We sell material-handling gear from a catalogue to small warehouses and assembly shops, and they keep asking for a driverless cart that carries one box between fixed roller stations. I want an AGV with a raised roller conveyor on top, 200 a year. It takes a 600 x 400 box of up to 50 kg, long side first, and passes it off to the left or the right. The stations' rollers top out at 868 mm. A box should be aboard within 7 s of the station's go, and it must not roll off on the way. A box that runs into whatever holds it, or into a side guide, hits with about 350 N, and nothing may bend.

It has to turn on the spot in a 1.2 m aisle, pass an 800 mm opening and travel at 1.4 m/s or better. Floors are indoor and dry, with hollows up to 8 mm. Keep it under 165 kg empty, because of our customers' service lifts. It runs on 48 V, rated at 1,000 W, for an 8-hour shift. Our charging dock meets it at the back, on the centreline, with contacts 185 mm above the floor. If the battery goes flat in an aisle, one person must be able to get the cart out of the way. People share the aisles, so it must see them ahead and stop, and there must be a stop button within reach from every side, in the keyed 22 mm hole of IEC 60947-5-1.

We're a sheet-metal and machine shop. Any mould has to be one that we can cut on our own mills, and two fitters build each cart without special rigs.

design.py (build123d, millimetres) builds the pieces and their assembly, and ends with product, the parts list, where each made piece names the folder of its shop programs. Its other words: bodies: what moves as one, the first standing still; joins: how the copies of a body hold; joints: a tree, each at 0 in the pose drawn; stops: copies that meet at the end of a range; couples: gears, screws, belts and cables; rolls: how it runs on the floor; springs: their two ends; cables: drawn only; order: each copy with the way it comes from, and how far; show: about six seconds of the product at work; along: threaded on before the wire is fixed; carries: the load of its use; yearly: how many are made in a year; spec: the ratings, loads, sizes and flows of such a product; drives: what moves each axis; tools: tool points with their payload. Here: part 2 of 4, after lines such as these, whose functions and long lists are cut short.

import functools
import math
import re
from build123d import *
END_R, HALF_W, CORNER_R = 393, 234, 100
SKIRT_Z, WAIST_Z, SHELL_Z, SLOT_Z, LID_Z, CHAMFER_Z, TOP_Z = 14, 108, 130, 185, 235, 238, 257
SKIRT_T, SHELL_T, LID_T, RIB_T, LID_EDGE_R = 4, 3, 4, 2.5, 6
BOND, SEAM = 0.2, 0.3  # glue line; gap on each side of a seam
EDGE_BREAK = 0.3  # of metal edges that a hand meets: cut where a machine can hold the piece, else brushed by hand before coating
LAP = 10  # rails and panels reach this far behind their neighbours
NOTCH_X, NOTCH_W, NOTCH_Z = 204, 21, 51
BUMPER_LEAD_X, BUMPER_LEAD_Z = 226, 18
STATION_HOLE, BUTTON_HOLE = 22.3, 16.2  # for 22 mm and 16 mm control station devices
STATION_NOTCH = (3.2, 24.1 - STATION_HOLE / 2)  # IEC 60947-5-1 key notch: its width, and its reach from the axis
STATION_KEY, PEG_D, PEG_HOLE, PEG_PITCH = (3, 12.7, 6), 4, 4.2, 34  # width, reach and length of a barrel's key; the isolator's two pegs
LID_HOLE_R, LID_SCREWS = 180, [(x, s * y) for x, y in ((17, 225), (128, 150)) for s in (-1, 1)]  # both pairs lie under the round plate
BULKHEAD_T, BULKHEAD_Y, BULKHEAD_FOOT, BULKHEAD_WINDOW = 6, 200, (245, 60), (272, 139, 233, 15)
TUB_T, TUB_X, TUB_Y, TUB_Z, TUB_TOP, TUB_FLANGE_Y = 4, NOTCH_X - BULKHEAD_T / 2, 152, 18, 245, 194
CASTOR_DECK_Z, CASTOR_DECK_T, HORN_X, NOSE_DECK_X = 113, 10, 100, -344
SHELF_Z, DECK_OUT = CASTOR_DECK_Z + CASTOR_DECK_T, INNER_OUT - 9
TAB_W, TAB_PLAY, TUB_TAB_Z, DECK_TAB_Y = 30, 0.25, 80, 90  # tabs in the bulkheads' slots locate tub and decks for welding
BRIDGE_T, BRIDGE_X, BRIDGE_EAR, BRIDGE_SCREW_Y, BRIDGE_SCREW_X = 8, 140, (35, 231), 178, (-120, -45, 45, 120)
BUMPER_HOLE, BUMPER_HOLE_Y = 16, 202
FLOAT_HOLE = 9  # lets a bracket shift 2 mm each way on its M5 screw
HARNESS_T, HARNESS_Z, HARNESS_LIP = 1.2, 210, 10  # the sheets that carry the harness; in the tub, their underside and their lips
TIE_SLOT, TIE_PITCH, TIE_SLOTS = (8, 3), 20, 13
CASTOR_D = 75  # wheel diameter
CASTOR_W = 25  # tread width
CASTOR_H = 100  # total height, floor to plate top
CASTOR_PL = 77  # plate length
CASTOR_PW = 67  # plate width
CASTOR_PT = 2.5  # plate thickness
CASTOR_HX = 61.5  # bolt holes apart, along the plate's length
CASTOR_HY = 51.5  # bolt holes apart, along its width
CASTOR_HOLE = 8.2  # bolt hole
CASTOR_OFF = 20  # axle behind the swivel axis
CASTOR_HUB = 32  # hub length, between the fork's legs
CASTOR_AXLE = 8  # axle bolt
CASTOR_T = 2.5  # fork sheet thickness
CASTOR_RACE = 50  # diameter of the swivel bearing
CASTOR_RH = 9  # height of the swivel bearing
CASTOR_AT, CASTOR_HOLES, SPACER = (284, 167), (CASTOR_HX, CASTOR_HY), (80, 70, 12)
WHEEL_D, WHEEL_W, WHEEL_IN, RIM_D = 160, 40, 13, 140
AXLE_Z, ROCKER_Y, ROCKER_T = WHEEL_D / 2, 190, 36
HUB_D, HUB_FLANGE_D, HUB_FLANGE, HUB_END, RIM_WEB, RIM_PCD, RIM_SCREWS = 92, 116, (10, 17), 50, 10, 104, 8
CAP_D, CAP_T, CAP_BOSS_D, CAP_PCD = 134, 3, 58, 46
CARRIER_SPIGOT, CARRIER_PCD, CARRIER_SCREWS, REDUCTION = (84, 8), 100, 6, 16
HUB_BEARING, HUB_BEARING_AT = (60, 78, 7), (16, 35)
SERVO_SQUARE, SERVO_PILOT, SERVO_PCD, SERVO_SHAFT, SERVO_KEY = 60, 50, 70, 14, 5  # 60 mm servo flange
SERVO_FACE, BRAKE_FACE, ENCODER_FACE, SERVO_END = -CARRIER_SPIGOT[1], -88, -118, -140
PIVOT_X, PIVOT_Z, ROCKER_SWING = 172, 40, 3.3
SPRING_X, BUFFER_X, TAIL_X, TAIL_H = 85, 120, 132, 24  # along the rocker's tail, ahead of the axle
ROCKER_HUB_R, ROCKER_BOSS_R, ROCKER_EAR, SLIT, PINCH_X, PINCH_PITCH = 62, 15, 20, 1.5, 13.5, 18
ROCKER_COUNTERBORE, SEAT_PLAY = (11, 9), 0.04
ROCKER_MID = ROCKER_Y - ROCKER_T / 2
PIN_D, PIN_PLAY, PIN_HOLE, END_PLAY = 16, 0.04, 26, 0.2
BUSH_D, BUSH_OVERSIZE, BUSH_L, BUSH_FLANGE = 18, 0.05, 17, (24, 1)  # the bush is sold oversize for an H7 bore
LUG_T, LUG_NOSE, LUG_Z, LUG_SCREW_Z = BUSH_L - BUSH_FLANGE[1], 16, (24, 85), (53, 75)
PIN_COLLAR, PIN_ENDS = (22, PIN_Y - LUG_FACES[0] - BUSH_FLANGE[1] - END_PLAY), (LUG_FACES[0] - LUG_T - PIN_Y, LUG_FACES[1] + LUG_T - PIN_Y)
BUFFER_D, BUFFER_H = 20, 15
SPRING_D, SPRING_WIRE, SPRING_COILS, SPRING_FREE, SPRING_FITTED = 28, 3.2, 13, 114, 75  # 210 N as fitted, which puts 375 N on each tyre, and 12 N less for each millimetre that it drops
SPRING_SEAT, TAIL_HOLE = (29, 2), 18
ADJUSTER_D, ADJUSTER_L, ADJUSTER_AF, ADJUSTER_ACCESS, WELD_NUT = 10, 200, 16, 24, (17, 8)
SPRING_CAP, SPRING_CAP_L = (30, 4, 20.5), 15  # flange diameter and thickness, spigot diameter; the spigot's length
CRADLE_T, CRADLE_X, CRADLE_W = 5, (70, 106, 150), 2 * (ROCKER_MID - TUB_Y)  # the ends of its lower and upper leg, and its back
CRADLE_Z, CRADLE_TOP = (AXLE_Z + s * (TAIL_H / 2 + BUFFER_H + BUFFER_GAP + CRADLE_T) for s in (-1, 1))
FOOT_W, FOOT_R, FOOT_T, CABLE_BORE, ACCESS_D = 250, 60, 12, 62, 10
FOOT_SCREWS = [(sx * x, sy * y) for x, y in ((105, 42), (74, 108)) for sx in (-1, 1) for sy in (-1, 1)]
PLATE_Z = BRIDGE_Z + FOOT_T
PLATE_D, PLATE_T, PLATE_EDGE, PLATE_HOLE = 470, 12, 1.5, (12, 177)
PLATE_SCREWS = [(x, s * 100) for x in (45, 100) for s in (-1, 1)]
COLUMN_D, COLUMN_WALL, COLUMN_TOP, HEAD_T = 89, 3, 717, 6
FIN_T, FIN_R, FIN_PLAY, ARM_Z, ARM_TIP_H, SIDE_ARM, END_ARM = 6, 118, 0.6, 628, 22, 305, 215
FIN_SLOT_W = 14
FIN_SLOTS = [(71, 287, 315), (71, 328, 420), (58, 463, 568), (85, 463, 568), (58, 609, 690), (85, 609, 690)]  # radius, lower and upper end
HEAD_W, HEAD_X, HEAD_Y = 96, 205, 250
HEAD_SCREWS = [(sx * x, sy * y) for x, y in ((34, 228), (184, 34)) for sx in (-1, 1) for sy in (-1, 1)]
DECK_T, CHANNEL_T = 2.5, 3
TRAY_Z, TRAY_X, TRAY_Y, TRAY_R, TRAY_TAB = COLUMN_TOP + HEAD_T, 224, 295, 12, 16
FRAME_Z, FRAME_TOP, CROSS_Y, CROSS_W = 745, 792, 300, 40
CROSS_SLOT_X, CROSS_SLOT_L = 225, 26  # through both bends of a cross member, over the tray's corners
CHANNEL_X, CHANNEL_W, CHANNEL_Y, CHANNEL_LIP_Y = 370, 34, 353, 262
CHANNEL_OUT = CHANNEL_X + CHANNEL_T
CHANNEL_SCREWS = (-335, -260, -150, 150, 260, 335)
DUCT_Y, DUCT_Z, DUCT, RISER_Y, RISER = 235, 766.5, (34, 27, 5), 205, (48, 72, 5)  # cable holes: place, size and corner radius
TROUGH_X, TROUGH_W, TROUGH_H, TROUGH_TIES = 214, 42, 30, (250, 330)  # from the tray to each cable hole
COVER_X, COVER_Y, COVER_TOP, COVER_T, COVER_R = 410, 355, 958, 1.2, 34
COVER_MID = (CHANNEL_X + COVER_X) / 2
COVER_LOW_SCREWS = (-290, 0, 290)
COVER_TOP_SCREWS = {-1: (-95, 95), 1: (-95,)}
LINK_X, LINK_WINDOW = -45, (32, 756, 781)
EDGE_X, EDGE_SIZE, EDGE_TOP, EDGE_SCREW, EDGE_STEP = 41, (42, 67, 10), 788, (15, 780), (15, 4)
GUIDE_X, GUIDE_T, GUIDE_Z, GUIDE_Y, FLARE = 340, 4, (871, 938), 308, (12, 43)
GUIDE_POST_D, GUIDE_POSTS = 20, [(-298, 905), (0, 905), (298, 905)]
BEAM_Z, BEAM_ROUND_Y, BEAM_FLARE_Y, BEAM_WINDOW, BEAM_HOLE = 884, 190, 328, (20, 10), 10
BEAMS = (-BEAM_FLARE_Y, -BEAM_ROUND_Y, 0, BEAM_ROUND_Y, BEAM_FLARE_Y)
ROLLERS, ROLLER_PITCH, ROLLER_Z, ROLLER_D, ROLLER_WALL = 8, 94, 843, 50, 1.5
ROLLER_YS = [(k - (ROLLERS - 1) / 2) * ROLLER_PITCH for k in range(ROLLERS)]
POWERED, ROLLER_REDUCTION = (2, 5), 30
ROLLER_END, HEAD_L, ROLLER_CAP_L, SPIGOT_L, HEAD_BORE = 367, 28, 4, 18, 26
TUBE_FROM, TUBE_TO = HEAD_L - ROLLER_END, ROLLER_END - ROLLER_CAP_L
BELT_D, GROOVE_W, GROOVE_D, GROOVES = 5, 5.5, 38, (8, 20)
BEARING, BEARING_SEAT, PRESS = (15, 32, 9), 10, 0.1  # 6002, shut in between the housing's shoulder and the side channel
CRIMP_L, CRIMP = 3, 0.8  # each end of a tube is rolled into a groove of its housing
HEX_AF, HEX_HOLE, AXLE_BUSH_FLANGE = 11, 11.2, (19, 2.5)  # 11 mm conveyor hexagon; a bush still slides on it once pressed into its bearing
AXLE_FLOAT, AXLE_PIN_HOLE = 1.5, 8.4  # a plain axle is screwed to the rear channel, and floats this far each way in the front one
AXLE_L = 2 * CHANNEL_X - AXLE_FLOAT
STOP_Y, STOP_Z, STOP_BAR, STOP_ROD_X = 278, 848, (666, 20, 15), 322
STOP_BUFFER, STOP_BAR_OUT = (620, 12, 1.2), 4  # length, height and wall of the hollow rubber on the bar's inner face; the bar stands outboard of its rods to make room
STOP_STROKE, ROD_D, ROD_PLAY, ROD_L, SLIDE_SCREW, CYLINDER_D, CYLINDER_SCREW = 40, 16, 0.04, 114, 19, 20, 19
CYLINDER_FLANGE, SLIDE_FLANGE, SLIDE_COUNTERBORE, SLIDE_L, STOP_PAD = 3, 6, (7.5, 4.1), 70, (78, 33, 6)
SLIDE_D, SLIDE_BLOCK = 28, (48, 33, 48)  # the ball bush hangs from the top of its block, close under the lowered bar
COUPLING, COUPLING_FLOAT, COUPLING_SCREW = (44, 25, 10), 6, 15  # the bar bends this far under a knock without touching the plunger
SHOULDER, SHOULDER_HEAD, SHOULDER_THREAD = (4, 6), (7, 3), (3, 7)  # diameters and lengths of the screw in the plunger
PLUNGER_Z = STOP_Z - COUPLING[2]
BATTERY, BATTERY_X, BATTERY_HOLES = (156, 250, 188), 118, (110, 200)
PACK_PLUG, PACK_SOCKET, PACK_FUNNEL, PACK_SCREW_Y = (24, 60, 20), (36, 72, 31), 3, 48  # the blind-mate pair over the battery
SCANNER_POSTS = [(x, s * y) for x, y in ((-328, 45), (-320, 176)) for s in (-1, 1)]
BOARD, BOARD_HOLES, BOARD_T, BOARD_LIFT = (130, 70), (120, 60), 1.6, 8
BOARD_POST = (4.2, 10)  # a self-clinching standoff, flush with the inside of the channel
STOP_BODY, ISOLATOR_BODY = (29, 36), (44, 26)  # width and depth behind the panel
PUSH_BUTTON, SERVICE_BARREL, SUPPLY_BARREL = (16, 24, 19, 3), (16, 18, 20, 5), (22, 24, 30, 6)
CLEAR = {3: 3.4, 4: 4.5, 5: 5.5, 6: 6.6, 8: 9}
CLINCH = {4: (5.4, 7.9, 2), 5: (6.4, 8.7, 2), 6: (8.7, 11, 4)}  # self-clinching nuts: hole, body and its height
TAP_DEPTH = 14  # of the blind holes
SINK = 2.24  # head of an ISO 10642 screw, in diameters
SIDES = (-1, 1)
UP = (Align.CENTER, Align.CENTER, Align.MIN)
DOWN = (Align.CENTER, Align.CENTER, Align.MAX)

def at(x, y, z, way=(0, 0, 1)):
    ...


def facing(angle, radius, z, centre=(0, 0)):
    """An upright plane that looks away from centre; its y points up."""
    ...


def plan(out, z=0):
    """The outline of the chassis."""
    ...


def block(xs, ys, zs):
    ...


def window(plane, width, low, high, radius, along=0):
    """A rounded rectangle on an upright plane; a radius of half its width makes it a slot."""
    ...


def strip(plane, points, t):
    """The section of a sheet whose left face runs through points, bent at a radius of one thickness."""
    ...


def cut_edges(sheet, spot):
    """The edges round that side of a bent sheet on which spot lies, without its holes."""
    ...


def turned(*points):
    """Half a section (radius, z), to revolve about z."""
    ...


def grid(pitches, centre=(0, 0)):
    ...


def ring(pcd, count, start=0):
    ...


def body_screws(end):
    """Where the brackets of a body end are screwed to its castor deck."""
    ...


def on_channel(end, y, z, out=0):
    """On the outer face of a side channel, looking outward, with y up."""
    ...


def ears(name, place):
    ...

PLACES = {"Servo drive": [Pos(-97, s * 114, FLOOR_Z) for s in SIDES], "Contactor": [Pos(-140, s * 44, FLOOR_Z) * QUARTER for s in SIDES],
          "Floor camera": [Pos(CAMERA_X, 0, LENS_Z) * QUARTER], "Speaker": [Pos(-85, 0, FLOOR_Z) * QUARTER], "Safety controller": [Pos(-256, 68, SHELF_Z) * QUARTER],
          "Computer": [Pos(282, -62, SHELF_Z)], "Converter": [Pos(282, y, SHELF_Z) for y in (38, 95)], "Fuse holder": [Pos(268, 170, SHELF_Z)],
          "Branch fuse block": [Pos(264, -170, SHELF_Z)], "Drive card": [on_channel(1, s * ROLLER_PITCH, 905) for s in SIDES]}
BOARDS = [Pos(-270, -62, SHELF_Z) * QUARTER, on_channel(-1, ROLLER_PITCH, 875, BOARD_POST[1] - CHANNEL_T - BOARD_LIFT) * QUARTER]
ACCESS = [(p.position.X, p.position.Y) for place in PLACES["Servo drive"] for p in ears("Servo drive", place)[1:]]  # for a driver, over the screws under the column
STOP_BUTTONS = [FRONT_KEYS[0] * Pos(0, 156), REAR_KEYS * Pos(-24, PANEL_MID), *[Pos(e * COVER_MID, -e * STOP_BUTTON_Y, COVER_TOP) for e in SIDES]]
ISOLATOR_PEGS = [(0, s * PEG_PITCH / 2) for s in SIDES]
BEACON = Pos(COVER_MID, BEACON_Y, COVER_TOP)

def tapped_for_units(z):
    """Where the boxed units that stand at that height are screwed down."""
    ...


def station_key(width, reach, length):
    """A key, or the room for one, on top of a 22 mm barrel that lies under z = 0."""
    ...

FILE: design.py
def castor_deck(end):
    """It carries two castors, and the brackets of a body end."""
    reach = NOSE_DECK_X if end < 0 else 2 * END_R
    with BuildPart() as deck:
        extrude(plan(DECK_OUT, CASTOR_DECK_Z), CASTOR_DECK_T)
        add(block((end * HORN_X, reach), (-END_R, END_R), (0, TOP_Z)), mode=Mode.INTERSECT)
        add(block((0, end * (TUB_X + BULKHEAD_T)), (-BULKHEAD_Y - 1, BULKHEAD_Y + 1), (0, TOP_Z)), mode=Mode.SUBTRACT)
        with Locations(*[(end * NOTCH_X, s * DECK_TAB_Y, CASTOR_DECK_Z) for s in SIDES]):
            Box(BULKHEAD_T, TAB_W, CASTOR_DECK_T, align=UP)
        with Locations(*[(x, y, SHELF_Z) for s in SIDES for x, y in grid(CASTOR_HOLES, (end * CASTOR_AT[0], s * CASTOR_AT[1]))]):
            Hole(8 / 2)
        with Locations(*[p for p in tapped_for_units(SHELF_Z) if p.position.X * end > 0]):
            Hole(4 / 2)
        with Locations((end * BUMPER_LEAD_X, BUMPER_HOLE_Y, SHELF_Z)):
            Hole(BUMPER_HOLE / 2)
        if end < 0:
            with Locations(*SCANNER_POSTS):
                Hole(4 / 2)
            with Locations(*[BOARDS[0] * Pos(p) for p in grid(BOARD_HOLES)]):
                Hole(3 / 2)
        with Locations(*body_screws(end)):
            Hole(FLOAT_HOLE / 2)
    return deck.part


def make_front_deck():
    return castor_deck(-1)


def make_rear_deck():
    return castor_deck(1)


def make_bridge():
    with BuildPart() as bridge:
        with BuildSketch() as outline:
            Rectangle(2 * BRIDGE_X, 2 * TUB_FLANGE_Y)
            Rectangle(2 * BRIDGE_EAR[0], 2 * BRIDGE_EAR[1])
            fillet(outline.vertices(), 8)
            Circle(CABLE_BORE, mode=Mode.SUBTRACT)
        extrude(amount=-BRIDGE_T)
        with Locations(*FOOT_SCREWS):
            Hole(8 / 2)
        with Locations(*ACCESS):
            Hole(ACCESS_D / 2)
        with Locations(*[(-SPRING_X, s * ROCKER_MID) for s in SIDES]):
            Hole(ADJUSTER_ACCESS / 2)
        with Locations(*[(e * x, y) for e in SIDES for x, y in LID_SCREWS], *[(BATTERY_X, s * PACK_SCREW_Y) for s in SIDES]):
            Hole(4 / 2)
        with Locations(*[(x, s * BRIDGE_SCREW_Y) for x in BRIDGE_SCREW_X for s in SIDES]):
            CounterSinkHole(CLEAR[6] / 2, SINK * 3, None, 90)
    return bridge.part


# Suspension

ROCKER_PIVOT = (-PIVOT_X, PIVOT_Z - AXLE_Z)
PINCH_SCREWS = [at(ROCKER_PIVOT[0] - PINCH_X, ROCKER_PIVOT[1] - ROCKER_BOSS_R, s * PINCH_PITCH / 2, (0, -1, 0)) for s in SIDES]


def make_rocker():
    """The axle lies at the origin, x points ahead and y up. Both faces are alike, so it serves left and right."""
    with BuildPart() as rocker:
        with BuildSketch() as outline:
            Circle(ROCKER_HUB_R)
            SlotCenterPoint(Vector(ROCKER_PIVOT) / 2, ROCKER_PIVOT, 2 * ROCKER_BOSS_R)
            with Locations(ROCKER_PIVOT):
                Rectangle(ROCKER_EAR, 2 * ROCKER_BOSS_R, align=(Align.MAX, Align.CENTER))
            Rectangle(TAIL_X, TAIL_H, align=(Align.MIN, Align.CENTER))
            fillet([v for v in outline.vertices() if abs(math.hypot(v.X, v.Y) - ROCKER_HUB_R) < 0.01], 12)
            fillet(outline.vertices().group_by(Axis.X)[-1] + outline.vertices().group_by(Axis.X)[0], 1)
        extrude(amount=ROCKER_T / 2, both=True)
        Hole((CARRIER_SPIGOT[0] + SEAT_PLAY) / 2)
        with Locations(ROCKER_PIVOT):
            Hole(PIN_D / 2)
        chamfer([e for e in rocker.edges().filter_by(GeomType.CIRCLE) if e.is_closed], 0.5)
        with Locations(ROCKER_PIVOT):
            Box(ROCKER_EAR, SLIT, ROCKER_T, align=(Align.MAX, Align.CENTER, Align.CENTER), mode=Mode.SUBTRACT)
        with Locations(*PINCH_SCREWS):
            CounterBoreHole(6 / 2, CLEAR[6] / 2, ROCKER_BOSS_R, 2 * ROCKER_BOSS_R)
        with Locations(*[at(x, y, s * ROCKER_T / 2, (0, 0, s)) for x, y in ring(CARRIER_PCD, CARRIER_SCREWS, 30) for s in SIDES]):
            CounterBoreHole(CLEAR[6] / 2, ROCKER_COUNTERBORE[0] / 2, ROCKER_COUNTERBORE[1])
        with Locations(at(SPRING_X, TAIL_H / 2, 0, (0, 1, 0))):
            CounterBoreHole(TAIL_HOLE / 2, SPRING_SEAT[0] / 2, SPRING_SEAT[1], TAIL_H)
        with Locations(at(BUFFER_X, TAIL_H / 2, 0, (0, 1, 0))):
            Hole(6 / 2, TAIL_H)
    return rocker.part


def make_pivot_pin():
    """The rocker is clamped on it against the collar, whose face lies on z = 0; it turns in a bush on each side."""
    with BuildPart() as pin:
        with Locations((0, 0, PIN_ENDS[0])):
            Cylinder((PIN_D - PIN_PLAY) / 2, PIN_ENDS[1] - PIN_ENDS[0], align=UP)
        chamfer(pin.edges().filter_by(GeomType.CIRCLE), 1)
        Cylinder(PIN_COLLAR[0] / 2, PIN_COLLAR[1], align=DOWN)
    return pin.part


def make_pivot_bracket():
    """A pillow block on the rear bulkhead, with its bore on the z axis and y up."""
    foot = PIVOT_X - TUB_X
    with BuildPart() as bracket:
        add(block((foot, LUG_NOSE), [z - PIVOT_Z for z in LUG_Z], (-LUG_T / 2, LUG_T / 2)))
        with Locations(*[at(0, 0, s * LUG_T / 2, (0, 0, s)) for s in SIDES]):
            CounterSinkHole(BUSH_D / 2, BUSH_D / 2 + BUSH_FLANGE[1], None, 90)
        with Locations(*[at(foot, z - PIVOT_Z, 0, (-1, 0, 0)) for z in LUG_SCREW_Z]):
            Hole(6 / 2, TAP_DEPTH + 4)
    return bracket.part


def make_spring_cradle():
    """Its legs stop the rocker, and the lower one anchors the adjusting screw."""
    lower, upper, back = CRADLE_X
    with BuildPart() as cradle:
        extrude(strip(Plane.XZ, [(upper, CRADLE_TOP), (back, CRADLE_TOP), (back, CRADLE_Z), (lower, CRADLE_Z)], CRADLE_T), CRADLE_W / 2, both=True)
        with Locations((SPRING_X, 0, CRADLE_Z)):
            Hole((ADJUSTER_D + 1) / 2, 2 * CRADLE_T)
    return cradle.part


def make_spring():
    with BuildPart() as spring:
        Cylinder(SPRING_D / 2, SPRING_FITTED, align=UP)
        Hole(SPRING_D / 2 - SPRING_WIRE)
    return spring.part


def make_spring_cap():
    """It slides on the adjusting screw, under the lock nut; its spigot guides the spring."""
    with BuildPart() as cap:
        Cylinder(SPRING_CAP[0] / 2, SPRING_CAP[1], align=UP)
        Cylinder(SPRING_CAP[2] / 2, SPRING_CAP_L, align=DOWN)
        chamfer(cap.edges().filter_by(GeomType.CIRCLE).sort_by(Axis.Z)[0], 0.5)
        Hole((ADJUSTER_D + 0.5) / 2)
    return cap.part


# Drive wheels

RIM_BORE, RIM_RECESS, RIM_WELL, CAP_SEAT = HUB_D + 0.05, HUB_FLANGE_D + 2, CAP_D - 10, CAP_D + 0.4


def make_rim():
    inner, outer, web = WHEEL_IN, WHEEL_IN + WHEEL_W, HUB_FLANGE[1]
    with BuildPart() as rim:
        revolve(turned((RIM_D / 2, inner), (RIM_D / 2, outer), (CAP_SEAT / 2, outer), (CAP_SEAT / 2, HUB_END), (RIM_WELL / 2, HUB_END), (RIM_WELL / 2, web + RIM_WEB),
                       (RIM_BORE / 2, web + RIM_WEB), (RIM_BORE / 2, web + 0.8), (RIM_BORE / 2 + 0.8, web), (RIM_RECESS / 2, web), (RIM_RECESS / 2, inner)), Axis.Z)
        with PolarLocations(RIM_PCD / 2, RIM_SCREWS):
            Hole(CLEAR[5] / 2)
    return rim.part


def make_tyre():
    with BuildPart() as tyre:
        with Locations((0, 0, WHEEL_IN)):
            Cylinder(WHEEL_D / 2, WHEEL_W, align=UP)
        fillet(tyre.edges().filter_by(GeomType.CIRCLE), 4)
        Hole(RIM_D / 2)
    return tyre.part


def make_hub_cap():
    with BuildPart() as cap:
        revolve(turned((0, 0), (CAP_D / 2, 0), (CAP_D / 2, CAP_T - 1.5), (CAP_D / 2 - 2, CAP_T - 0.5), (CAP_BOSS_D / 2, CAP_T - 0.5),
                       (CAP_BOSS_D / 2 - 1, CAP_T + 0.5), (0, CAP_T + 0.5)), Axis.Z)
        with Locations(*[(x, y, CAP_T + 0.5) for x, y in ring(CAP_PCD, 3, 90)]):
            CounterSinkHole(CLEAR[3] / 2, SINK * 1.5, None, 90)
    return cap.part


# Round plate and column

PLATE_COUNTERBORE, BEAD_LAND, BEAD_H = (7.5, 5), 7, 6


def make_plate_half():
    """The two halves close round the tube and its fins."""
    gap = FIN_T / 2 + FIN_PLAY
    with BuildPart() as plate:
        Cylinder(PLATE_D / 2, PLATE_T, align=UP)
        chamfer(plate.edges().filter_by(GeomType.CIRCLE).sort_by(Axis.Z)[-1], PLATE_EDGE)
        split(bisect_by=Plane.YZ.offset(SEAM))
        with BuildSketch():
            Circle(COLUMN_D / 2 + 1)
            for turn in (0, 90):
                SlotCenterToCenter(2 * (FIN_R + FIN_PLAY), 2 * gap, rotation=turn)
        extrude(amount=PLATE_T, mode=Mode.SUBTRACT)
        with BuildSketch():  # room for the column's weld beads
            Circle(COLUMN_D / 2 + BEAD_LAND)
            for turn in (0, 90):
                SlotCenterToCenter(2 * FIN_R, FIN_T + 2 * BEAD_LAND, rotation=turn)
        extrude(amount=BEAD_H, mode=Mode.SUBTRACT)
        with Locations(*[(x, y, PLATE_T) for x, y in PLATE_SCREWS]):
            CounterBoreHole(CLEAR[4] / 2, PLATE_COUNTERBORE[0] / 2, PLATE_COUNTERBORE[1])
        with Locations(PLATE_HOLE):
            Hole(CLEAR[6] / 2)
    return plate.part


def make_column_foot():
    with BuildPart() as foot:
        with BuildSketch():
            RectangleRounded(FOOT_W, FOOT_W, FOOT_R)
            Circle(CABLE_BORE / 2, mode=Mode.SUBTRACT)
        extrude(amount=-FOOT_T)
        with Locations(*FOOT_SCREWS):
            CounterSinkHole(CLEAR[8] / 2, SINK * 4, None, 90)
        with Locations(*[(s * x, y) for x, y in PLATE_SCREWS for s in SIDES]):
            Hole(4 / 2)
        with Locations(*ACCESS):
            Hole(ACCESS_D / 2)
    return foot.part


def make_column_tube():
    with BuildPart() as tube:
        Cylinder(COLUMN_D / 2, COLUMN_TOP - PLATE_Z, align=UP)
        Hole(COLUMN_D / 2 - COLUMN_WALL)
    return tube.part


def fin(arm, head):
    """A slotted fin that runs out into an arm; the head plate lies in its top edge."""
    root = COLUMN_D / 2
    with BuildPart() as plate:
        with BuildSketch(Plane.XZ) as outline:
            Polygon((root, PLATE_Z), (FIN_R, PLATE_Z), (FIN_R, ARM_Z), (arm, TRAY_Z - ARM_TIP_H), (arm, TRAY_Z), (head + 0.5, TRAY_Z), (head + 0.5, COLUMN_TOP), (root, COLUMN_TOP), align=None)
            fillet(outline.vertices().sort_by_distance((FIN_R, ARM_Z))[0], 12)
            fillet(outline.vertices().sort_by_distance((arm, TRAY_Z - ARM_TIP_H))[0], 4)
        extrude(amount=FIN_T / 2, both=True)
        for radius, low, high in FIN_SLOTS:
            extrude(window(Plane.XZ, FIN_SLOT_W, low, high, FIN_SLOT_W, radius), FIN_T, both=True, mode=Mode.SUBTRACT)
    return plate.part


def make_side_fin():
    return fin(SIDE_ARM, HEAD_Y)


def make_end_fin():
    return fin(END_ARM, HEAD_X)


def make_head_plate():
    with BuildPart() as plate:
        with BuildSketch() as outline:
            Rectangle(2 * HEAD_X, HEAD_W)
            Rectangle(HEAD_W, 2 * HEAD_Y)
            fillet(outline.vertices(), 10)
            Circle(CABLE_BORE / 2, mode=Mode.SUBTRACT)
        extrude(amount=HEAD_T)
        with Locations(*HEAD_SCREWS):
            Hole(6 / 2)
    return plate.part


# Deck

def make_deck_tray():
    """Tabs of its short sides are bent round the corners; what drips between the rollers drains under them, below the collar of the cable gland."""
    t, high, drain = DECK_T, FRAME_Z - TRAY_Z, 2 * DECK_T + 1
    side, end = TRAY_X - TRAY_R - 2 * t, TRAY_Y - TRAY_R - TRAY_TAB - 1
    with BuildPart() as tray:
        with BuildSketch():
            RectangleRounded(2 * TRAY_X, 2 * TRAY_Y, TRAY_R)
            with GridLocations(0, 2 * TRAY_Y, 1, 2):
                Rectangle(2 * (side + t), 4 * t, mode=Mode.SUBTRACT)
            with GridLocations(2 * TRAY_X, 0, 2, 1):
                Rectangle(4 * t, 2 * (end + t), mode=Mode.SUBTRACT)
        extrude(amount=t)
        for plane, across, along in ((Plane.YZ, TRAY_Y, side), (Plane.XZ, TRAY_X, end)):
            extrude(strip(plane, [(t - across, high), (t - across, t), (across - t, t), (across - t, high)], t), along, both=True)
        with BuildSketch(Plane.XY.offset(drain)):
            RectangleRounded(2 * TRAY_X, 2 * TRAY_Y, TRAY_R)
            RectangleRounded(2 * (TRAY_X - t), 2 * (TRAY_Y - t), TRAY_R - t, mode=Mode.SUBTRACT)
            Rectangle(2 * TRAY_X, 2 * (end + 1), mode=Mode.SUBTRACT)
        extrude(amount=high - drain)
        Hole(CABLE_BORE / 2)
        with Locations(*HEAD_SCREWS):
            Hole(CLEAR[6] / 2)
        chamfer(cut_edges(tray, (CABLE_BORE, 0, 0)).filter_by(lambda e: e.length > t + EDGE_BREAK), EDGE_BREAK)
    return tray.part

def make_cable_trough():
    """It carries the leads from the tray into a cover, and walls them off from the stop rod."""
    half = TROUGH_W / 2
    with BuildPart() as trough:
        extrude(strip(Plane.YZ.offset(TROUGH_X), [(half, TROUGH_H), (half, 0), (-half, 0), (-half, TROUGH_H)], HARNESS_T), CHANNEL_X - TROUGH_X, dir=(1, 0, 0))
        with BuildSketch():
            with Locations(*[(x, s * TIE_PITCH / 2) for x in TROUGH_TIES for s in SIDES]):
                SlotOverall(*TIE_SLOT)
        extrude(amount=HARNESS_T, mode=Mode.SUBTRACT)
    return trough.part


LINK_SCREWS = [(LINK_X + s * 10, -STOP_Y + 2) for s in SIDES]
STOP_SCREWS = [(s * CYLINDER_SCREW, -STOP_Y) for s in SIDES]
SLIDE_SCREWS = [(e * STOP_ROD_X + s * SLIDE_SCREW, -STOP_Y) for e in SIDES for s in SIDES]
EDGE_SCREWS = [at(EDGE_X + s * EDGE_SCREW[0], -CROSS_Y, EDGE_SCREW[1], (0, -1, 0)) for s in SIDES]


def make_cross_member():
    inner = CROSS_W - CROSS_Y
    with BuildPart() as member:
        extrude(strip(Plane.YZ, [(inner, FRAME_Z), (-CROSS_Y, FRAME_Z), (-CROSS_Y, FRAME_TOP), (inner, FRAME_TOP)], DECK_T), CHANNEL_X, both=True)
        extrude(window(Plane.XZ.offset(CROSS_Y), *LINK_WINDOW, 1.5, LINK_X), -DECK_T, mode=Mode.SUBTRACT)
        chamfer(member.faces().sort_by(Axis.Y)[0].inner_wires()[0].edges(), EDGE_BREAK)
        with Locations(*[(e * CROSS_SLOT_X, -CROSS_Y, z) for e in SIDES for z in (FRAME_Z, FRAME_TOP)]):
            Box(CROSS_SLOT_L, 4 * DECK_T, 4 * DECK_T, mode=Mode.SUBTRACT)
        with Locations((0, -STOP_Y, FRAME_TOP)):
            Hole((CYLINDER_D + 1) / 2)
        with Locations(*[(e * STOP_ROD_X, -STOP_Y, FRAME_TOP) for e in SIDES]):
            Hole((ROD_D + 2) / 2)  # the lowered rods reach through the lower flange too
        for spots, d in (([(e * STOP_ROD_X, -STOP_Y) for e in SIDES], SLIDE_D + 1), (STOP_SCREWS, CLINCH[4][0]), (SLIDE_SCREWS, CLEAR[4]), (LINK_SCREWS, CLEAR[3])):
            with Locations(*[(x, y, FRAME_TOP) for x, y in spots]):
                Hole(d / 2, DECK_T)
        with Locations(*EDGE_SCREWS):
            Hole(CLINCH[4][0] / 2, DECK_T)
        chamfer(cut_edges(member, (0, -CROSS_Y, EDGE_SCREW[1])).filter_by(GeomType.LINE), EDGE_BREAK)
    return member.part


def make_stop_pad():
    """Welded under the top flange and to the end member, it takes the moment of a stop rod."""
    with BuildPart() as plate:
        with Locations((CHANNEL_X - STOP_ROD_X, 0)):
            Box(*STOP_PAD, align=(Align.MAX, Align.CENTER, Align.MAX))
        Hole((SLIDE_D + 1) / 2)
        with GridLocations(2 * SLIDE_SCREW, 0, 2, 1):
            Hole(4 / 2)
    return plate.part


def riser(end, side):
    """Where the cables go up into a cover."""
    return window(Plane((end * (CHANNEL_X + CHANNEL_W), 0, FRAME_TOP)), RISER[0], side * RISER_Y - RISER[1] / 2, side * RISER_Y + RISER[1] / 2, RISER[2])


def make_end_member():
    outer = CHANNEL_X + CHANNEL_W
    with BuildPart() as member:
        extrude(strip(Plane.XZ, [(outer, FRAME_Z), (CHANNEL_X, FRAME_Z), (CHANNEL_X, FRAME_TOP), (outer, FRAME_TOP)], DECK_T), CHANNEL_Y, both=True)
        for s in SIDES:
            extrude(window(Plane.YZ.offset(CHANNEL_X), DUCT[0], DUCT_Z - DUCT[1] / 2, DUCT_Z + DUCT[1] / 2, DUCT[2], s * DUCT_Y), DECK_T, mode=Mode.SUBTRACT)
            extrude(riser(1, s), -DECK_T, mode=Mode.SUBTRACT)
        with Locations(*[(COVER_MID, y, FRAME_TOP) for y in CHANNEL_SCREWS], *[(COVER_MID, y, FRAME_Z) for y in COVER_LOW_SCREWS]):
            Hole(CLINCH[5][0] / 2, DECK_T)
    return member.part


def cover_outline(plane, inset, low):
    with BuildSketch(plane) as outline:
        with Locations((0, low)):
            Rectangle(2 * (COVER_Y - inset), COVER_TOP - inset - low, align=(Align.CENTER, Align.MIN))
        fillet(outline.vertices().group_by(Axis.Y)[-1], COVER_R - inset)
    return outline.sketch


CARD_EARS = [e for p in PLACES["Drive card"] for e in ears("Drive card", p)]
BOARD_POSTS = [BOARDS[1] * Pos(x, y, BOARD_LIFT - BOARD_POST[1] + CHANNEL_T) for x, y in grid(BOARD_HOLES)]


def side_channel(end):
    """It carries the roller axles, a guide and the light barriers, and closes a white cover from the inside."""
    t, top = CHANNEL_T, COVER_TOP - COVER_T
    web, outer = end * CHANNEL_X, end * (CHANNEL_X + CHANNEL_W)
    with BuildPart() as channel:
        extrude(cover_outline(Plane.YZ.offset(web), COVER_Y - CHANNEL_Y, FRAME_TOP + 2 * t), end * t)
        add(block((web, outer), (-CHANNEL_LIP_Y - t, CHANNEL_LIP_Y + t), (top - 2 * t - 1.5, COVER_TOP)), mode=Mode.SUBTRACT)
        extrude(strip(Plane.XZ, [(outer, FRAME_TOP), (web, FRAME_TOP), (web, ROLLER_Z)][::end], t), CHANNEL_Y, both=True)
        extrude(strip(Plane.XZ, [(web, BEAM_Z), (web, top), (outer, top)][::end], t), CHANNEL_LIP_Y, both=True)
        chamfer(cut_edges(channel, (web, 0, ROLLER_Z)).filter_by(Axis.Z).group_by(SortBy.LENGTH)[-1], EDGE_BREAK)  # its two open ends
        for k, y in enumerate(ROLLER_YS):
            with BuildSketch(Plane(on_channel(end, y, ROLLER_Z))):
                if k in POWERED:
                    RegularPolygon(HEX_HOLE / 2, 6, major_radius=False)
                else:
                    Circle((CLEAR[6] if end > 0 else AXLE_PIN_HOLE) / 2)
            extrude(amount=-t, mode=Mode.SUBTRACT)
        for s in SIDES:
            extrude(riser(end, s), t, mode=Mode.SUBTRACT)
        mounts = (CARD_EARS, CLINCH[4][0]) if end > 0 else (BOARD_POSTS, BOARD_POST[0])
        for spots, d in (([on_channel(end, y, BEAM_Z) for y in BEAMS], 12), ([on_channel(end, y, z) for y, z in GUIDE_POSTS], CLEAR[5]), mounts,
                         ([Pos(end * COVER_MID, y, FRAME_TOP) for y in CHANNEL_SCREWS], CLEAR[5]), ([Pos(end * COVER_MID, y, top) for y in COVER_TOP_SCREWS[end]], CLINCH[6][0])):
            with Locations(*spots):
                Hole(d / 2, t)
    return channel.part


def make_front_channel():
    return side_channel(-1)


def make_rear_channel():
    return side_channel(1)


def make_cover_face():
    t, low, lip = COVER_T, FRAME_Z - COVER_T, COVER_Y - COVER_T - 0.5
    with BuildPart() as face:
        extrude(cover_outline(Plane.YZ.offset(COVER_X), 0, low + 2 * t + 0.5), -t)
        extrude(strip(Plane.XZ, [(COVER_X, FRAME_TOP), (COVER_X, low), (CHANNEL_X, low)], t), lip, both=True)
        with Locations(*[(COVER_MID, y, low) for y in COVER_LOW_SCREWS]):
            Hole(CLEAR[5] / 2, t)
        chamfer(cut_edges(face, (COVER_X, 0, ROLLER_Z)), EDGE_BREAK)
    return face.part


def cover_rim(end):
    t, low = COVER_T, FRAME_Z - COVER_T
    start, button = Plane.YZ.offset(end * CHANNEL_X), STOP_BUTTONS[3 if end > 0 else 2]
    with BuildPart() as rim:
        extrude(cover_outline(start, 0, low), end * (COVER_X - CHANNEL_X - t))
        extrude(cover_outline(start, t, low), end * (COVER_X - CHANNEL_X), mode=Mode.SUBTRACT)
        with Locations(button, *[BEACON] * (end > 0)):
            Hole(STATION_HOLE / 2, t)
        with Locations(button):
            add(station_key(*STATION_NOTCH, t), mode=Mode.SUBTRACT)
        with Locations(*[(end * COVER_MID, y, COVER_TOP) for y in COVER_TOP_SCREWS[end]]):
            Hole(CLEAR[6] / 2, t)
        chamfer([e for e in cut_edges(rim, (end * COVER_MID, 0, COVER_TOP)) if abs(e.center().X) < COVER_X - 2 * t], EDGE_BREAK)  # all but the weld seam
    return rim.part


def make_front_cover_rim():
    return cover_rim(-1)


def make_rear_cover_rim():
    return cover_rim(1)


def guide_blank():
    tip, low, high = (GUIDE_X + FLARE[0], GUIDE_Y + FLARE[1]), *GUIDE_Z
    flare = math.degrees(math.atan2(*FLARE))
    with BuildPart() as guide:
        extrude(strip(Plane.XY.offset(low), [(tip[0], -tip[1]), (GUIDE_X, -GUIDE_Y), (GUIDE_X, GUIDE_Y), tip], GUIDE_T), high - low)
        with Locations(*[at(GUIDE_X, s * BEAM_ROUND_Y, BEAM_Z, (1, 0, 0)) for s in SIDES]):
            Hole(BEAM_HOLE / 2)
        flared_x = GUIDE_X + (BEAM_FLARE_Y - GUIDE_Y) * FLARE[0] / FLARE[1]
        for plane in (facing(0, GUIDE_X, BEAM_Z), *[facing(-s * flare, 0, BEAM_Z, (flared_x, s * BEAM_FLARE_Y)) for s in SIDES]):
            extrude(window(plane, BEAM_WINDOW[0], -BEAM_WINDOW[1] / 2, BEAM_WINDOW[1] / 2, 2), 2 * GUIDE_T, both=True, mode=Mode.SUBTRACT)
    return guide.part


def make_guide():
    with BuildPart() as guide:
        add(guide_blank())
        tips = guide.edges().filter_by(Axis.Z).filter_by(lambda e: abs(e.center().Y) > BEAM_FLARE_Y + BEAM_WINDOW[0])
        chamfer([*guide.edges().group_by(Axis.Z)[-1], *tips, *[e for f in guide.faces() for w in f.inner_wires() for e in w.edges()]], EDGE_BREAK)
    return guide.part


GUIDE_POST_L = CHANNEL_X - GUIDE_X - GUIDE_T


def make_guide_post():
    with BuildPart() as post:
        Cylinder(GUIDE_POST_D / 2, GUIDE_POST_L, align=DOWN)
        Hole(5 / 2, TAP_DEPTH)
    return post.part


def make_edge_bracket():
    """A flat target for the station's docking sensor."""
    with BuildPart() as bracket:
        with BuildSketch():
            RectangleRounded(*EDGE_SIZE[:2], 2)
        extrude(amount=-EDGE_SIZE[2])
        with Locations((0, EDGE_SIZE[1] / 2)):
            Box(EDGE_SIZE[0], 2 * EDGE_STEP[0], EDGE_STEP[1], align=DOWN, mode=Mode.SUBTRACT)
        with Locations(*[(s * EDGE_SCREW[0], EDGE_SIZE[1] / 2 - (EDGE_TOP - EDGE_SCREW[1])) for s in SIDES]):
            Hole(CLEAR[4] / 2)
    return bracket.part


def make_stop_bar():
    with BuildPart() as bar:
        with Locations((0, -STOP_BAR_OUT)):
            Box(*STOP_BAR, align=UP)
        with GridLocations(2 * STOP_ROD_X, 0, 2, 1):
            Hole(CLEAR[5] / 2)
        with Locations(*[(s * COUPLING_SCREW, 0, STOP_BAR[2]) for s in SIDES]):
            CounterSinkHole(CLEAR[4] / 2, SINK * 2, None, 90)
    return bar.part


COUPLING_SLOTS = [(SHOULDER_HEAD[0] + 1, COUPLING[2] - SHOULDER[1] + 0.2), (SHOULDER[0] + 0.5, COUPLING[2])]  # width and depth, for the screw's head and shoulder


def make_stop_coupling():
    """The plunger pushes and pulls it, but slides in its slot, so a knock goes into the rods alone."""
    with BuildPart() as coupling:
        Box(*COUPLING, align=DOWN)
        for width, deep in COUPLING_SLOTS:
            with BuildSketch():
                SlotCenterToCenter(2 * COUPLING_FLOAT, width, rotation=90)
            extrude(amount=-deep, mode=Mode.SUBTRACT)
        with GridLocations(2 * COUPLING_SCREW, 0, 2, 1):
            Hole(4 / 2)
    return coupling.part


def make_stop_rod():
    with BuildPart() as rod:
        Cylinder(ROD_D / 2, ROD_L, align=DOWN)
        chamfer(rod.edges().filter_by(GeomType.CIRCLE).sort_by(Axis.Z)[0], 0.8)
        Hole(5 / 2, TAP_DEPTH)
    return rod.part


def make_slide_block():
    """It stands on a cross member between two rollers, and backs a ball bush where a knock bends it."""
    with BuildPart() as seat:
        Box(*SLIDE_BLOCK, align=UP)
        Hole((SLIDE_D + SEAT_PLAY) / 2)
        with GridLocations(2 * SLIDE_SCREW, 0, 2, 1):
            Hole(CLEAR[4] / 2)
    return seat.part


# Rollers

def make_roller_tube():
    r, length = ROLLER_D / 2, TUBE_TO - TUBE_FROM
    outside = [(r - CRIMP, 0), (r, CRIMP_L), (r, length - CRIMP_L), (r - CRIMP, length)]
    with BuildPart() as tube:
        revolve(turned(*outside, *[(x - ROLLER_WALL, z) for x, z in outside[::-1]]), Axis.Z)
    return tube.part


TUBE_BORE = ROLLER_D - 2 * ROLLER_WALL
SPIGOT_D, SEAT_D = TUBE_BORE + PRESS, BEARING[1] - PRESS


def roller_end(length, grooves):
    """A bearing housing: its outer face lies on z = 0, and its knurled spigot is pressed into the tube, which it turns."""
    far, neck = length + SPIGOT_L, TUBE_BORE / 2 - CRIMP
    with BuildPart() as housing:
        revolve(turned((SEAT_D / 2 + 0.5, 0), (ROLLER_D / 2 - 0.5, 0), (ROLLER_D / 2, 0.5), (ROLLER_D / 2, length), (neck, length), (neck, length + CRIMP_L), (SPIGOT_D / 2, length + CRIMP_L),
                       (SPIGOT_D / 2, far - 1), (SPIGOT_D / 2 - 1, far), (HEAD_BORE / 2, far), (HEAD_BORE / 2, BEARING_SEAT), (SEAT_D / 2, BEARING_SEAT), (SEAT_D / 2, 0.5)), Axis.Z)
        for z in grooves:
            with BuildSketch(Plane.XZ):
                with Locations((GROOVE_D / 2, z)):
                    SlotOverall(2 * LAP, GROOVE_W, align=(Align.MIN, Align.CENTER))
            revolve(axis=Axis.Z, mode=Mode.SUBTRACT)
    return housing.part


def make_roller_head():
    return roller_end(HEAD_L, GROOVES)


def make_roller_cap():
    return roller_end(ROLLER_CAP_L, ())


def make_axle_bush():
    with BuildPart() as bush:
        Cylinder((BEARING[0] + PRESS) / 2, BEARING[2], align=UP)
        chamfer(bush.edges().filter_by(GeomType.CIRCLE).sort_by(Axis.Z)[-1], 0.4)
        Cylinder(AXLE_BUSH_FLANGE[0] / 2, AXLE_BUSH_FLANGE[1], align=DOWN)
        with BuildSketch():
            RegularPolygon(HEX_HOLE / 2, 6, major_radius=False)
        extrude(amount=2 * BEARING[2], both=True, mode=Mode.SUBTRACT)
    return bush.part


def make_roller_axle():
    with BuildPart() as axle:
        with BuildSketch():
            RegularPolygon(HEX_AF / 2, 6, major_radius=False)
        extrude(amount=AXLE_L / 2, both=True)
        r, end = HEX_AF / 2 - 0.5, AXLE_L / 2
        revolve(turned((0, -end), (r, -end), (r + 2, 2 - end), (r + 2, end - 2), (r, end), (0, end)), Axis.Z, mode=Mode.INTERSECT)  # lead-in for the bushes
        with Locations(*[at(0, 0, s * AXLE_L / 2, (0, 0, s)) for s in SIDES]):
            Hole(6 / 2, TAP_DEPTH + 2)
    return axle.part


def make_io_board():
    with BuildPart() as board:
        Box(*BOARD, BOARD_T, align=UP)
        with GridLocations(*BOARD_HOLES, 2, 2):
            Hole(3.2 / 2)
    return board.part


# Bought: wheel drive

def servo_section(z):
    """Square, with the corners left free for the flange screws."""
    with BuildSketch(Plane.XY.offset(z)) as section:
        RectangleRounded(SERVO_SQUARE, SERVO_SQUARE, 4)
        with Locations(*grid((SERVO_SQUARE, SERVO_SQUARE))):
            RectangleRounded(21, 21, 4, mode=Mode.SUBTRACT)
    return section.sketch


MOTOR_PORTS = [(0, SERVO_SQUARE / 2 + 10, z) for z in (BRAKE_FACE + 14, SERVO_END + 11)]


def make_motor_stator():
    with BuildPart() as case:
        with BuildSketch(Plane.XY.offset(SERVO_FACE)):
            RectangleRounded(SERVO_SQUARE, SERVO_SQUARE, 6)
            with Locations(*ring(SERVO_PCD, 4, 45)):
                Circle(CLEAR[5] / 2, mode=Mode.SUBTRACT)
        extrude(amount=-8)
        extrude(servo_section(SERVO_FACE - 8), BRAKE_FACE - SERVO_FACE + 8)
        with Locations((0, 0, SERVO_FACE)):
            Cylinder(SERVO_PILOT / 2 - 0.02, 3, align=UP)
        with Locations(Pos(MOTOR_PORTS[0]) * Rot(-90, 0, 0)):
            Box(18, 18, 11, align=DOWN)
        Hole(SERVO_SHAFT / 2 + 0.04)
        with Locations((0, 0, (SERVO_FACE + BRAKE_FACE) / 2)):
            Cylinder(15.5, 56, mode=Mode.SUBTRACT)
    return case.part


def make_motor_rotor():
    with BuildPart() as rotor:
        with Locations((0, 0, SERVO_FACE + 30)):
            Cylinder(SERVO_SHAFT / 2, SERVO_FACE + 30 - SERVO_END - 8, align=DOWN)
        with Locations((0, 0, (SERVO_FACE + BRAKE_FACE) / 2)):
            Cylinder(15, 55.6)
        with Locations((0, 0, (BRAKE_FACE + ENCODER_FACE) / 2)):
            Cylinder(20, 4)  # brake disc
        with Locations((0, 0, SERVO_END + 10)):
            Cylinder(17, 1)  # code disc
        with Locations((SERVO_SHAFT / 2 + 2, 0, SERVO_FACE + 28)):
            Box(SERVO_KEY, SERVO_KEY, 20, align=(Align.MAX, Align.CENTER, Align.MAX))  # DIN 6885 key
    return rotor.part


def make_motor_brake():
    with BuildPart() as brake:
        extrude(servo_section(BRAKE_FACE), ENCODER_FACE - BRAKE_FACE)
        Hole(SERVO_SHAFT / 2 + 0.5)
        with Locations((0, 0, (BRAKE_FACE + ENCODER_FACE) / 2)):
            Cylinder(21, 4.6, mode=Mode.SUBTRACT)
    return brake.part


def make_motor_encoder():
    with BuildPart() as encoder:
        extrude(servo_section(ENCODER_FACE), SERVO_END - ENCODER_FACE)
        with Locations(Pos(MOTOR_PORTS[1]) * Rot(-90, 0, 0)):
            Box(14, 14, 11, align=DOWN)
        with Locations((0, 0, ENCODER_FACE)):
            Cylinder(20, ENCODER_FACE - SERVO_END - 4, align=DOWN, mode=Mode.SUBTRACT)
    return encoder.part


def make_reducer_carrier():
    end = HUB_BEARING_AT[1] + HUB_BEARING[2]
    with BuildPart() as carrier:
        revolve(turned((SERVO_PILOT / 2, SERVO_FACE), (CARRIER_SPIGOT[0] / 2, SERVO_FACE), (CARRIER_SPIGOT[0] / 2, 0), (HUB_FLANGE_D / 2, 0), (HUB_FLANGE_D / 2, HUB_FLANGE[0] - 1),
                       (HUB_BEARING[0] / 2, HUB_FLANGE[0] - 1), (HUB_BEARING[0] / 2, end), (7.04, end), (7.04, 24.2), (13.04, 22.2), (13.04, SERVO_FACE + 4), (SERVO_PILOT / 2, SERVO_FACE + 4)), Axis.Z)
        with Locations(*ring(CARRIER_PCD, CARRIER_SCREWS, 30)):
            Hole(6 / 2)
        with Locations(*[(x, y, SERVO_FACE) for x, y in ring(SERVO_PCD, 4, 45)]):
            Cylinder(5 / 2, 12, align=UP, mode=Mode.SUBTRACT)
    return carrier.part


def make_reducer_sun():
    with BuildPart() as sun:
        revolve(turned((SERVO_SHAFT / 2, -2), (13, -2), (13, 22), (7, 24), (7, HUB_END - 8), (0, HUB_END - 8), (0, SERVO_FACE + 30), (SERVO_SHAFT / 2, SERVO_FACE + 30)), Axis.Z)
        with Locations((0, 0, SERVO_FACE + 28.5)):
            Box(SERVO_SHAFT / 2 + 2.3, SERVO_KEY, 25, align=(Align.MIN, Align.CENTER, Align.MAX), mode=Mode.SUBTRACT)
    return sun.part


def make_reducer_hub():
    seat, first, second = HUB_BEARING[1] / 2, HUB_BEARING_AT[0] + HUB_BEARING[2], HUB_BEARING_AT[1]
    end = second + HUB_BEARING[2]
    with BuildPart() as hub:
        revolve(turned((seat, HUB_FLANGE[0]), (HUB_FLANGE_D / 2, HUB_FLANGE[0]), (HUB_FLANGE_D / 2, HUB_FLANGE[1]), (HUB_D / 2, HUB_FLANGE[1]), (HUB_D / 2, HUB_END - 1), (HUB_D / 2 - 1, HUB_END),
                       (0, HUB_END), (0, end + 1), (seat - 3, end + 1), (seat - 3, end), (seat, end), (seat, second), (seat - 3, second), (seat - 3, first), (seat, first)), Axis.Z)
        with Locations(*ring(RIM_PCD, RIM_SCREWS)):
            Hole(5 / 2)
        with Locations(*[(x, y, HUB_END) for x, y in ring(CAP_PCD, 3, 90)]):
            Hole(3 / 2, 6)
    return hub.part


def make_ring(bore, outside, width):
    with BuildPart() as band:
        Cylinder(outside / 2, width, align=UP)
        Hole(bore / 2)
    return band.part


def make_inner_ring(bore, outside, width):
    land = bore + 0.32 * (outside - bore)
    with BuildPart() as race:
        Cylinder(land / 2, width, align=UP)
        Hole(bore / 2)
    return race.part


def make_outer_ring(bore, outside, width):
    land = bore + 0.32 * (outside - bore)
    with BuildPart() as race:
        revolve(turned((outside / 2, 0), (outside / 2, width), (outside / 2 - 2.7, width), (outside / 2 - 2.7, width - 0.3), (land / 2 + 0.04, width - 0.3), (land / 2 + 0.04, 0.3),
                       (outside / 2 - 2.7, 0.3), (outside / 2 - 2.7, 0)), Axis.Z)
    return race.part


def make_pivot_bush():
    with BuildPart() as bush:
        Cylinder((BUSH_D + BUSH_OVERSIZE) / 2, BUSH_L - BUSH_FLANGE[1], align=DOWN)
        Cylinder(BUSH_FLANGE[0] / 2, BUSH_FLANGE[1], align=UP)
        Hole(PIN_D / 2)
    return bush.part


def make_buffer():
    with BuildPart() as buffer:
        Cylinder(BUFFER_D / 2, BUFFER_H, align=UP)
        Cylinder(6 / 2, 10, align=DOWN)
    return buffer.part


# Bought: castors

def make_castor_plate():
    with BuildPart() as plate:
        with Locations((0, 0, -CASTOR_PT / 2)):
            Box(CASTOR_PL, CASTOR_PW, CASTOR_PT)
        fillet(plate.edges().filter_by(Axis.Z), 2.5 * CASTOR_PT)
        with GridLocations(CASTOR_HX, CASTOR_HY, 2, 2):
            Hole(CASTOR_HOLE / 2)
        with Locations((0, 0, -CASTOR_PT)):  # upper ball race
            Cone(0.36 * CASTOR_RACE, 0.46 * CASTOR_RACE, 0.45 * CASTOR_RH, rotation=(180, 0, 0), align=(Align.CENTER, Align.CENTER, Align.MIN))
        floor = CASTOR_PT + CASTOR_RH + CASTOR_T
        with Locations((0, 0, -floor / 2 - 0.2)):  # king pin, riveted under the fork
            Cylinder(CASTOR_AXLE / 2 + 1, floor + 0.4 - CASTOR_PT)
        with Locations((0, 0, -floor - 0.2)):
            Cone(0.8 * CASTOR_AXLE + 1, 0.6 * CASTOR_AXLE, 0.3 * CASTOR_AXLE, rotation=(180, 0, 0), align=(Align.CENTER, Align.CENTER, Align.MIN))
        Cylinder(0.8 * CASTOR_AXLE, CASTOR_PT, mode=Mode.SUBTRACT)  # the pin's head lies sunk in the plate
    return plate.part


def make_castor_fork():
    top, axle = -CASTOR_PT - CASTOR_RH, CASTOR_D / 2 - CASTOR_H
    with BuildPart() as fork:
        with BuildSketch(Plane.YZ):  # bent sheet: a crown and two legs
            with Locations((0, top - CASTOR_H)):
                RectangleRounded(CASTOR_HUB + 2 * CASTOR_T, 2 * CASTOR_H, 2.5 * CASTOR_T)
                RectangleRounded(CASTOR_HUB, 2 * CASTOR_H - 2 * CASTOR_T, 1.5 * CASTOR_T, mode=Mode.SUBTRACT)
        extrude(amount=2 * CASTOR_D, both=True)
        with BuildSketch(Plane.XZ):  # outline from the side
            with Locations((-CASTOR_OFF, axle)):
                Circle(1.3 * CASTOR_AXLE)
            with Locations((0, top - CASTOR_RH / 2)):
                Rectangle(CASTOR_RACE, CASTOR_RH)
            make_hull()
        extrude(amount=CASTOR_D, both=True, mode=Mode.INTERSECT)
        with Locations((0, 0, top)):  # lower ball race
            Cone(CASTOR_RACE / 2, 0.46 * CASTOR_RACE, 0.5 * CASTOR_RH, align=(Align.CENTER, Align.CENTER, Align.MIN))
        with Locations((0, 0, top)):
            Cylinder(CASTOR_AXLE / 2 + 1.1, 3 * CASTOR_RH, mode=Mode.SUBTRACT)
        with Locations(Location((-CASTOR_OFF, 0, axle), (90, 0, 0))):
            Cylinder(CASTOR_AXLE / 2, CASTOR_HUB + 2 * CASTOR_T + 1.6 * CASTOR_AXLE)
        for side in (-1, 1):  # bolt head and nut
            with BuildSketch(Plane((-CASTOR_OFF, side * (CASTOR_HUB / 2 + CASTOR_T), axle), (1, 0, 0), (0, side, 0))):
                RegularPolygon(0.8 * CASTOR_AXLE, 6, major_radius=False)
            extrude(amount=0.65 * CASTOR_AXLE)
    return fork.part


def make_castor_wheel():
    with BuildPart() as wheel:
        with Locations(Location((-CASTOR_OFF, 0, CASTOR_D / 2 - CASTOR_H), (90, 0, 0))):
            Cylinder(CASTOR_D / 2, CASTOR_W)
        fillet(wheel.edges().filter_by(GeomType.CIRCLE), 0.16 * CASTOR_W)
        for side in (-1, 1):
            with Locations(Location((-CASTOR_OFF, side * CASTOR_W / 2, CASTOR_D / 2 - CASTOR_H), (90, 0, 0))):
                Cylinder(0.38 * CASTOR_D, 0.06 * CASTOR_W, mode=Mode.SUBTRACT)  # the rim lies in from the tread
                Cylinder(0.33 * CASTOR_D, 0.6 * CASTOR_W, mode=Mode.SUBTRACT)
        with Locations(Location((-CASTOR_OFF, 0, CASTOR_D / 2 - CASTOR_H), (90, 0, 0))):
            Cylinder(0.9 * CASTOR_AXLE + 2, CASTOR_HUB - 0.4)
            Cylinder(CASTOR_AXLE / 2 + 0.1, 2 * CASTOR_HUB, mode=Mode.SUBTRACT)
    return wheel.part


# Bought: conveyor drive

MOTOR_ROLLER = (120, 200, 340)  # where gearbox and motor begin, and where the motor ends
MOTOR_AXLE_END = CHANNEL_OUT + 12


def make_motor_roller_tube():
    bore = TUBE_BORE / 2
    with BuildPart() as tube:
        revolve(turned((bore, TUBE_FROM), (ROLLER_D / 2, TUBE_FROM), (ROLLER_D / 2, TUBE_TO), (7.54, TUBE_TO), (7.54, TUBE_TO - 14), (bore, TUBE_TO - 14),
                       (bore, MOTOR_ROLLER[0] - 1), (0, MOTOR_ROLLER[0] - 1), (0, MOTOR_ROLLER[0] - 15), (bore, MOTOR_ROLLER[0] - 15)), Axis.Z)
    return tube.part


def make_motor_roller_stator():
    """Its threaded end has the flats of the conveyor hexagon, which take the motor's torque in the channel."""
    gear, motor, end = MOTOR_ROLLER
    with BuildPart() as stator:
        revolve(turned((4.04, gear), (22, gear), (22, end), (7.5, end), (7.5, TUBE_TO + 0.2), (9.5, TUBE_TO + 0.2), (9.5, CHANNEL_X), (6, CHANNEL_X), (6, MOTOR_AXLE_END), (0, MOTOR_AXLE_END),
                       (0, end - 30), (11.3, end - 30), (11.3, motor), (4.04, motor)), Axis.Z)
        with BuildSketch(Plane.XY.offset(CHANNEL_X)):
            Circle(HEX_AF)
            RegularPolygon(HEX_AF / 2, 6, major_radius=False, mode=Mode.SUBTRACT)
        extrude(amount=MOTOR_AXLE_END - CHANNEL_X, mode=Mode.SUBTRACT)
    return stator.part


def make_motor_roller_rotor():
    gear, motor, end = MOTOR_ROLLER
    with BuildPart() as rotor:
        revolve(turned((0, gear), (4, gear), (4, motor + 0.2), (11, motor + 0.2), (11, end - 30.2), (0, end - 30.2)), Axis.Z)
    return rotor.part


def make_motor_roller_stub():
    with BuildPart() as stub:
        revolve(turned((0, -2.8), (9.5, -2.8), (9.5, -0.1), (SEAT_D / 2 - 0.04, -0.1), (SEAT_D / 2 - 0.04, BEARING_SEAT - 0.1), (0, BEARING_SEAT - 0.1)), Axis.Z)
        with BuildSketch():
            RegularPolygon(HEX_AF / 2, 6, major_radius=False)
        extrude(amount=ROLLER_END - CHANNEL_OUT - 6)
        chamfer(stub.edges().group_by(Axis.Z)[0], 1.5)
    return stub.part


def make_belt():
    radius = (GROOVE_D + BELT_D) / 2
    with BuildPart() as belt:
        with BuildLine() as middle:
            Line((0, radius), (ROLLER_PITCH, radius))
            ThreePointArc((ROLLER_PITCH, radius), (ROLLER_PITCH + radius, 0), (ROLLER_PITCH, -radius))
            Line((ROLLER_PITCH, -radius), (0, -radius))
            ThreePointArc((0, -radius), (-radius, 0), (0, radius))
        with BuildSketch(Plane((0, radius, 0), z_dir=(1, 0, 0))):
            Circle(BELT_D / 2)
        sweep(path=middle.wire())
    return belt.part


def make_stop_cylinder():
    with BuildPart() as case:
        with Locations((0, 0, -64)):
            Cylinder(CYLINDER_D / 2, 100, align=UP)
        with BuildSketch():
            SlotCenterToCenter(2 * CYLINDER_SCREW, CYLINDER_D)
            with GridLocations(2 * CYLINDER_SCREW, 0, 2, 1):
                Circle(CLEAR[4] / 2, mode=Mode.SUBTRACT)
        extrude(amount=CYLINDER_FLANGE)
        with Locations((0, 0, PLUNGER_Z - FRAME_TOP - 70)):
            Cylinder(5.04, 70, align=UP, mode=Mode.SUBTRACT)
    return case.part


def make_stop_plunger():
    with BuildPart() as plunger:
        Cylinder(5, 70, align=DOWN)
        Hole(SHOULDER_THREAD[0] / 2, SHOULDER_THREAD[1] + 2)
    return plunger.part


def make_shoulder_screw(shoulder, head, thread):
    with BuildPart() as screw:
        Cylinder(thread[0] / 2, thread[1], align=DOWN)
        Cylinder(shoulder[0] / 2, shoulder[1], align=UP)
        with Locations((0, 0, shoulder[1])):
            Cylinder(head[0] / 2, head[1], align=UP)
        with BuildSketch(Plane.XY.offset(shoulder[1] + head[1])):
            RegularPolygon(shoulder[0] / 4, 6, major_radius=False)
        extrude(amount=-thread[0] / 2, mode=Mode.SUBTRACT)
    return screw.part


def make_stop_buffer():
    """A hollow D, with its back on y = 0. It gives 9 mm under a box at full speed, which then pushes with 340 N."""
    length, high, wall = STOP_BUFFER
    with BuildPart() as buffer:
        with BuildSketch(Plane.YZ):
            SlotOverall(2 * high, STOP_BAR[2])
            SlotOverall(2 * (high - wall), STOP_BAR[2] - 2 * wall, mode=Mode.SUBTRACT)
            split(bisect_by=Plane.YZ)
            Rectangle(wall, STOP_BAR[2], align=(Align.MIN, Align.CENTER))
        extrude(amount=length / 2, both=True)
    return buffer.part


def make_slide_bush():
    with BuildPart() as bush:
        with BuildSketch():
            RectangleRounded(SLIDE_BLOCK[0], 31, 8)
        extrude(amount=SLIDE_FLANGE)
        with Locations(*[(s * SLIDE_SCREW, 0, SLIDE_FLANGE) for s in SIDES]):
            CounterBoreHole(CLEAR[4] / 2, SLIDE_COUNTERBORE[0] / 2, SLIDE_COUNTERBORE[1])
        with Locations((0, 0, SLIDE_FLANGE)):
            Cylinder(SLIDE_D / 2, SLIDE_L, align=DOWN)
        Hole((ROD_D + ROD_PLAY) / 2)
    return bush.part


# Bought: controls, sensors and supply

def make_stop_button():
    with BuildPart() as button:
        revolve(turned((0, -12), (11, -12), (11, 0), (13.5, 0), (13.5, 18), (14.5, 20), (15, 31), (13.5, 33), (10.5, 33), (10, 32.4), (9, 32.4), (8.5, 33), (0, 33)), Axis.Z)
        with Locations((0, 0, 33)):
            with PolarLocations(15.6, 12):
                Cylinder(1.5, 12, align=DOWN, mode=Mode.SUBTRACT)
        add(station_key(*STATION_KEY))
    return button.part


def make_mushroom_button():
    with BuildPart() as button:
        revolve(turned((0, -12), (11, -12), (11, 0), (14, 0), (14, 18), (18, 21), (18, 32), (12, 33), (0, 33)), Axis.Z)
        fillet(button.edges().filter_by(GeomType.CIRCLE).group_by(SortBy.RADIUS)[-1].sort_by(Axis.Z)[-1], 3)
        add(station_key(*STATION_KEY))
    return button.part


def contact_block(size, depth):
    """It takes a 22 mm barrel from behind the panel."""
    with BuildPart() as contacts:
        with BuildSketch():
            RectangleRounded(size, size, 4)
        extrude(amount=-depth)
        Hole(22 / 2, 12)
    return contacts.part


def make_stop_contacts():
    """The barrel's key lies in the panel and in this block, and a captive ring nut draws them together."""
    with BuildPart() as contacts:
        add(contact_block(*STOP_BODY))
        add(station_key(*STATION_NOTCH, STATION_KEY[2]), mode=Mode.SUBTRACT)
    return contacts.part

def make_isolator_switch():
    """Two pegs lead its switching torque into the panel."""
    with BuildPart() as switch:
        add(contact_block(*ISOLATOR_BODY))
        with Locations(*ISOLATOR_PEGS):
            Cylinder(PEG_D / 2, RIB_T - END_PLAY, align=UP)
    return switch.part


def make_isolator_knob():
    with BuildPart() as knob:
        revolve(turned((0, -12), (11, -12), (11, 0), (22, 0), (22, 4), (16, 8), (0, 8)), Axis.Z)
        with BuildSketch(Plane.XY.offset(8)):
            SlotOverall(36, 9, rotation=90)
        extrude(amount=12)
    return knob.part


def make_barrel(d, length, head, high):
    """A push button, socket or sensor with a threaded barrel for a round hole."""
    with BuildPart() as barrel:
        revolve(turned((0, -length), (d / 2, -length), (d / 2, 0), (head / 2, 0), (head / 2, high / 2), (head / 2 - high / 2, high), (d / 2 - 1.5, high), (d / 2 - 1.5, high - 0.6),
                       (d / 2 - 2, high - 0.6), (d / 2 - 2, high), (0, high)), Axis.Z)
    return barrel.part


def make_supply_socket():
    with BuildPart() as socket:
        add(make_barrel(*SUPPLY_BARREL))
        add(station_key(*STATION_KEY[:2], RIB_T - END_PLAY))
    return socket.part


def make_nut(d, flats, high):
    with BuildPart() as nut:
        with BuildSketch():
            RegularPolygon(flats / 2, 6, major_radius=False)
            Circle(d / 2, mode=Mode.SUBTRACT)
        extrude(amount=high)
    return nut.part


BEACON_D, BEACON_BASE, BEACON_H, BEACON_STEM = 38, 10, 34, 14
